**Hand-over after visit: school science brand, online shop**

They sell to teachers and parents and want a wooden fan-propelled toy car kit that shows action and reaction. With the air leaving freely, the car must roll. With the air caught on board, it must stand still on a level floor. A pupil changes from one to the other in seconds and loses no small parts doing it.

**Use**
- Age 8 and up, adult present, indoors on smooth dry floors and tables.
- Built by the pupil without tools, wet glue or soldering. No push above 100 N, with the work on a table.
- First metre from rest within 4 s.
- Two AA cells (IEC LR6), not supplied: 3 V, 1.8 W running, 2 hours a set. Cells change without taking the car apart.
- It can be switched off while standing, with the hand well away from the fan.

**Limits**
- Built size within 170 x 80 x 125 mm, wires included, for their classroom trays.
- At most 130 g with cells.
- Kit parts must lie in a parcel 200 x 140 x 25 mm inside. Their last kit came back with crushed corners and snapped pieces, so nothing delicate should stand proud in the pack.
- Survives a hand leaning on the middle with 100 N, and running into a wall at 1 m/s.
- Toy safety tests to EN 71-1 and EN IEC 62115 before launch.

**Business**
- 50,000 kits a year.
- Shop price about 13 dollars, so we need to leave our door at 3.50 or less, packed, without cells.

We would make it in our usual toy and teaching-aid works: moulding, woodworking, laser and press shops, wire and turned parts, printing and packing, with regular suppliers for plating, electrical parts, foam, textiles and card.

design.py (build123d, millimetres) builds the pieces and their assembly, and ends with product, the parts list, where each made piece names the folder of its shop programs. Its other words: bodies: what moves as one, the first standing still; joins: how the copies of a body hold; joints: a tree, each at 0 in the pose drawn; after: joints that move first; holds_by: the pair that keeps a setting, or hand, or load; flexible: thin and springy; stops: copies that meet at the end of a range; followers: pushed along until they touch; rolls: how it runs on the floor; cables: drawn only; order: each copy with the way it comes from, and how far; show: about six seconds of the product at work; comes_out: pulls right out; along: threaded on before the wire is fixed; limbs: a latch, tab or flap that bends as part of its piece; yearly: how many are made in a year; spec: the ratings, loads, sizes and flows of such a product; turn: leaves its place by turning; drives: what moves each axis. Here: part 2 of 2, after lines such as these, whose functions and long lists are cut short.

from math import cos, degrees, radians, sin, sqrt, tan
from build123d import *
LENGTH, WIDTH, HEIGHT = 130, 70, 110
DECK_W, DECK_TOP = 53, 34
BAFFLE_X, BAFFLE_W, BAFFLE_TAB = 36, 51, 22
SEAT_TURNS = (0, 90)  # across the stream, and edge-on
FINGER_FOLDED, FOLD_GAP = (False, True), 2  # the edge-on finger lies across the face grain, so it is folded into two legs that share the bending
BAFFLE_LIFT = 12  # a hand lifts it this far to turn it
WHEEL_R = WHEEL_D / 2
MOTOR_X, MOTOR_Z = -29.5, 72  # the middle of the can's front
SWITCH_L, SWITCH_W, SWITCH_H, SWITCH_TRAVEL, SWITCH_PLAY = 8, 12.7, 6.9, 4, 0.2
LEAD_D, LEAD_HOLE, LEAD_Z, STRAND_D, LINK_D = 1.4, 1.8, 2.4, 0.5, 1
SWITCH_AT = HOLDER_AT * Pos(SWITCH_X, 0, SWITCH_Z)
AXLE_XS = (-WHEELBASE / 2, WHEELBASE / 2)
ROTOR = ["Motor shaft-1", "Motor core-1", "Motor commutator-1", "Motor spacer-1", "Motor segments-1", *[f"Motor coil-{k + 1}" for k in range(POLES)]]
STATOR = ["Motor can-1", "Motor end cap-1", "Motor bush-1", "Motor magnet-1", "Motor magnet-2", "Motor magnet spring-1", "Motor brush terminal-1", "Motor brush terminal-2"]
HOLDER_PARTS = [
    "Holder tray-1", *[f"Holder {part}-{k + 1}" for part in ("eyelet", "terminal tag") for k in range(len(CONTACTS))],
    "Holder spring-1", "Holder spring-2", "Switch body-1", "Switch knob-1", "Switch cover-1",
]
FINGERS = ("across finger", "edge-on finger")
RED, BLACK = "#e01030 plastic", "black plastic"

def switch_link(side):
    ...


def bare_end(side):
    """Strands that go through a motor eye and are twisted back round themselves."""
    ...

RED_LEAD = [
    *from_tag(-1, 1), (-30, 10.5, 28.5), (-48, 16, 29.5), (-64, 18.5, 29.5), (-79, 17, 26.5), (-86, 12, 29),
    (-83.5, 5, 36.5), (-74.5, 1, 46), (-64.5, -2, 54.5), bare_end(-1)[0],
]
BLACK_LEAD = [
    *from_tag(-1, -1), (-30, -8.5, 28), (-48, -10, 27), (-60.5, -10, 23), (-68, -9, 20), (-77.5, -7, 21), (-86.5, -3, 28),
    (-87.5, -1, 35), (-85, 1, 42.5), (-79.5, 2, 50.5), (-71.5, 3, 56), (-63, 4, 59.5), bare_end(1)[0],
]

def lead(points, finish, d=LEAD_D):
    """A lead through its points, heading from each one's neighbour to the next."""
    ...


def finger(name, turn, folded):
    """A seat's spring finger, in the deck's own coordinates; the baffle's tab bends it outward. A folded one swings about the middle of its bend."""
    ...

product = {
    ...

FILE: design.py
    "joins": [
        ["Rail-1", "Deck-1", "press"], ["Rail-2", "Deck-1", "press"],
        ["Gusset-1", "Post-1", "press"], ["Post-1", "Deck-1", "press"], ["Gusset-1", "Deck-1", "press"],
        ["Motor can-1", "Post-1", "press"], ["Propeller-1", "Motor shaft-1", "press"],
        ["Guard back-1", "Motor can-1", "press"], ["Guard front-1", "Guard back-1", "snap"],
        ["Wheel-1", "Axle-1", "press"], ["Wheel-2", "Axle-1", "press"], ["Wheel-3", "Axle-2", "press"], ["Wheel-4", "Axle-2", "press"],
        # the tape's own adhesive
        ["Tape-1", "Deck-1", "glue"], ["Tape-2", "Deck-1", "glue"], ["Holder tray-1", "Tape-1", "glue"], ["Holder tray-1", "Tape-2", "glue"],
        ["Cell-1", "Holder tray-1", "snap"], ["Cell-2", "Holder tray-1", "snap"],
    ],
    "joints": [
        {"name": "propeller", "type": "hinge", "on": "frame", "moves": "rotor", "at": [MOTOR_X, 0, MOTOR_Z], "axis": [-1, 0, 0]},
        {"name": "front axle", "type": "hinge", "on": "frame", "moves": "front wheels", "at": [AXLE_XS[0], 0, WHEEL_R], "axis": [0, 1, 0]},
        {"name": "rear axle", "type": "hinge", "on": "frame", "moves": "rear wheels", "at": [AXLE_XS[1], 0, WHEEL_R], "axis": [0, 1, 0]},
        {"name": "baffle", "type": "turn-slide", "on": "frame", "moves": "baffle", "at": [BAFFLE_X, 0, DECK_TOP], "axis": [0, 0, 1],
         "range": {"slide": [0, BAFFLE_LIFT], "turn": [0, 90]}, "after": {"baffle.slide": BAFFLE_LIFT}, "comes_out": True, "holds_by": [FINGERS[0], "Baffle-1"]},
        # a finger slides the knob at the tail while the cart stands, a thumb against the rail
        {"name": "switch", "type": "slide", "on": "frame", "moves": "knob", "at": list(SWITCH_AT.position), "axis": [0, 1, 0],
         "range": [0, SWITCH_TRAVEL], "holds_by": ["Switch body-1", "Switch knob-1"]},
    ],
    "stops": [{"joint": "switch", "at": end, "between": ["Switch knob-1", "Switch body-1"]} for end in (0, SWITCH_TRAVEL)],
    "limbs": [finger(*seat) for seat in zip(FINGERS, SEAT_TURNS, FINGER_FOLDED)],
    "followers": [{"joint": name, "between": ["Deck-1", "Baffle-1"], "toward": -1} for name in FINGERS],
    # On fresh cells the propeller takes 0.8 mN m at 7,900 rpm, a little over the motor's best-efficiency torque, and gives 0.05 N past its guard against 0.03 N of drag.
    "drives": [{"joint": "propeller", "by": ["Motor can-1", "Motor shaft-1"], "rated": 0.0007, "peak": 0.0035, "speed": 7900 * 360 / 60}],
    "rolls": {"along": [-1, 0, 0], "wheels": [["front axle", "Wheel-1"], ["rear axle", "Wheel-3"]]},
    # One rail, 3 V from two alkaline AA cells: 0.6 A running, 1.5 A with the propeller held; the switch bears 3 A.
    # No driver, board, sensor or fuse: until a fuse is found that trips in time, a jammed fan has to be switched off by hand.
    # Cell-1 plus > eyelet and tag > red lead > motor > black lead > tag and spring > Cell-2 minus;
    # Cell-2 plus > eyelet and tag > link > switch > link > tag and spring > Cell-1 minus. The switch is the stop.
    # The holder comes wired; the pupil only twists its two leads into the motor's eyes.
    "cables": [
        lead(RED_LEAD, RED), lead(BLACK_LEAD, BLACK),
        *[lead(bare_end(side), "copper", STRAND_D) for side in (-1, 1)],
        *[lead(switch_link(side), BLACK, LINK_D) for side in (-1, 1)],
    ],
    "order": [
        {"put": ["Deck-1"]},
        {"put": ["Rail-1", "Rail-2"], "from": [0, 0, -1], "travel": 10},
        {"put": ["Tape-1", "Tape-2"], "from": [0, 0, -1], "travel": 30},
        {"put": HOLDER_PARTS, "from": [0, 0, -1], "travel": 30},
        {"group": "front axle", "steps": [{"put": ["Wheel-1"]}, {"put": ["Axle-1"], "from": [0, 1, 0], "travel": 15}]},
        {"group": "rear axle", "steps": [{"put": ["Wheel-3"]}, {"put": ["Axle-2"], "from": [0, 1, 0], "travel": 15}]},
        {"put": ["@front axle"], "from": [0, -1, 0], "travel": WIDTH},
        {"put": ["@rear axle"], "from": [0, -1, 0], "travel": WIDTH},
        {"put": ["Wheel-2", "Wheel-4"], "from": [0, 1, 0], "travel": 15},
        {"put": ["Gusset-1"], "from": [0, 0, 1], "travel": 10},
        # motor, propeller and guard go together off the cart: the standing post wouldn't bear their pushes
        {"group": "motor post", "steps": [
            {"put": ["Post-1"]},
            {"put": STATOR + ROTOR, "from": [-1, 0, 0], "travel": 35},
            {"put": ["Guard back-1"], "from": [1, 0, 0], "travel": 25},
            {"put": ["Propeller-1"], "from": [1, 0, 0], "travel": 15},
            {"put": ["Guard front-1"], "from": [1, 0, 0], "travel": 15},
        ]},
        {"put": ["@motor post"], "from": [0, 0, 1], "travel": 25},
        {"put": ["Cell-1", "Cell-2"], "from": [0, 0, -1], "travel": 30},
        {"put": ["Baffle-1"], "from": [0, 0, 1], "travel": 10},
    ],
    # With the baffle across the stream the cart stands still; with it edge-on the cart rolls motor end first.
    "show": [
        {"move": {"switch": SWITCH_TRAVEL}, "seconds": 0.4},
        {"move": {"propeller": 1440}, "seconds": 1.3, "steady": True},
        {"move": {"switch": 0}, "seconds": 0.3},
        {"move": {"baffle.slide": BAFFLE_LIFT}, "seconds": 0.4},
        {"move": {"baffle.turn": 90}, "seconds": 0.6},
        {"move": {"baffle.slide": 0}, "seconds": 0.4},
        {"move": {"switch": SWITCH_TRAVEL}, "seconds": 0.3},
        {"move": {"propeller": 4320, "roll": 200}, "seconds": 2.5, "steady": True},
    ],
    "spec": {
        "size": [LENGTH, WIDTH, HEIGHT],  # without the loops of the leads
        "grams": 109,
        "volts": 3, "watts": 1.8, "run_hours": 2,
        "loads": [
            {"on": "Deck-1", "newtons": 100, "way": [0, 0, -1], "at": [0, 0, DECK_TOP]},  # a hand leans on the deck
            {"on": "Motor can-1", "newtons": 22, "way": [-1, 0, 0], "at": [MOTOR_X, 0, MOTOR_Z]},  # the cart hits a wall at 1 m/s
        ],
    },
}
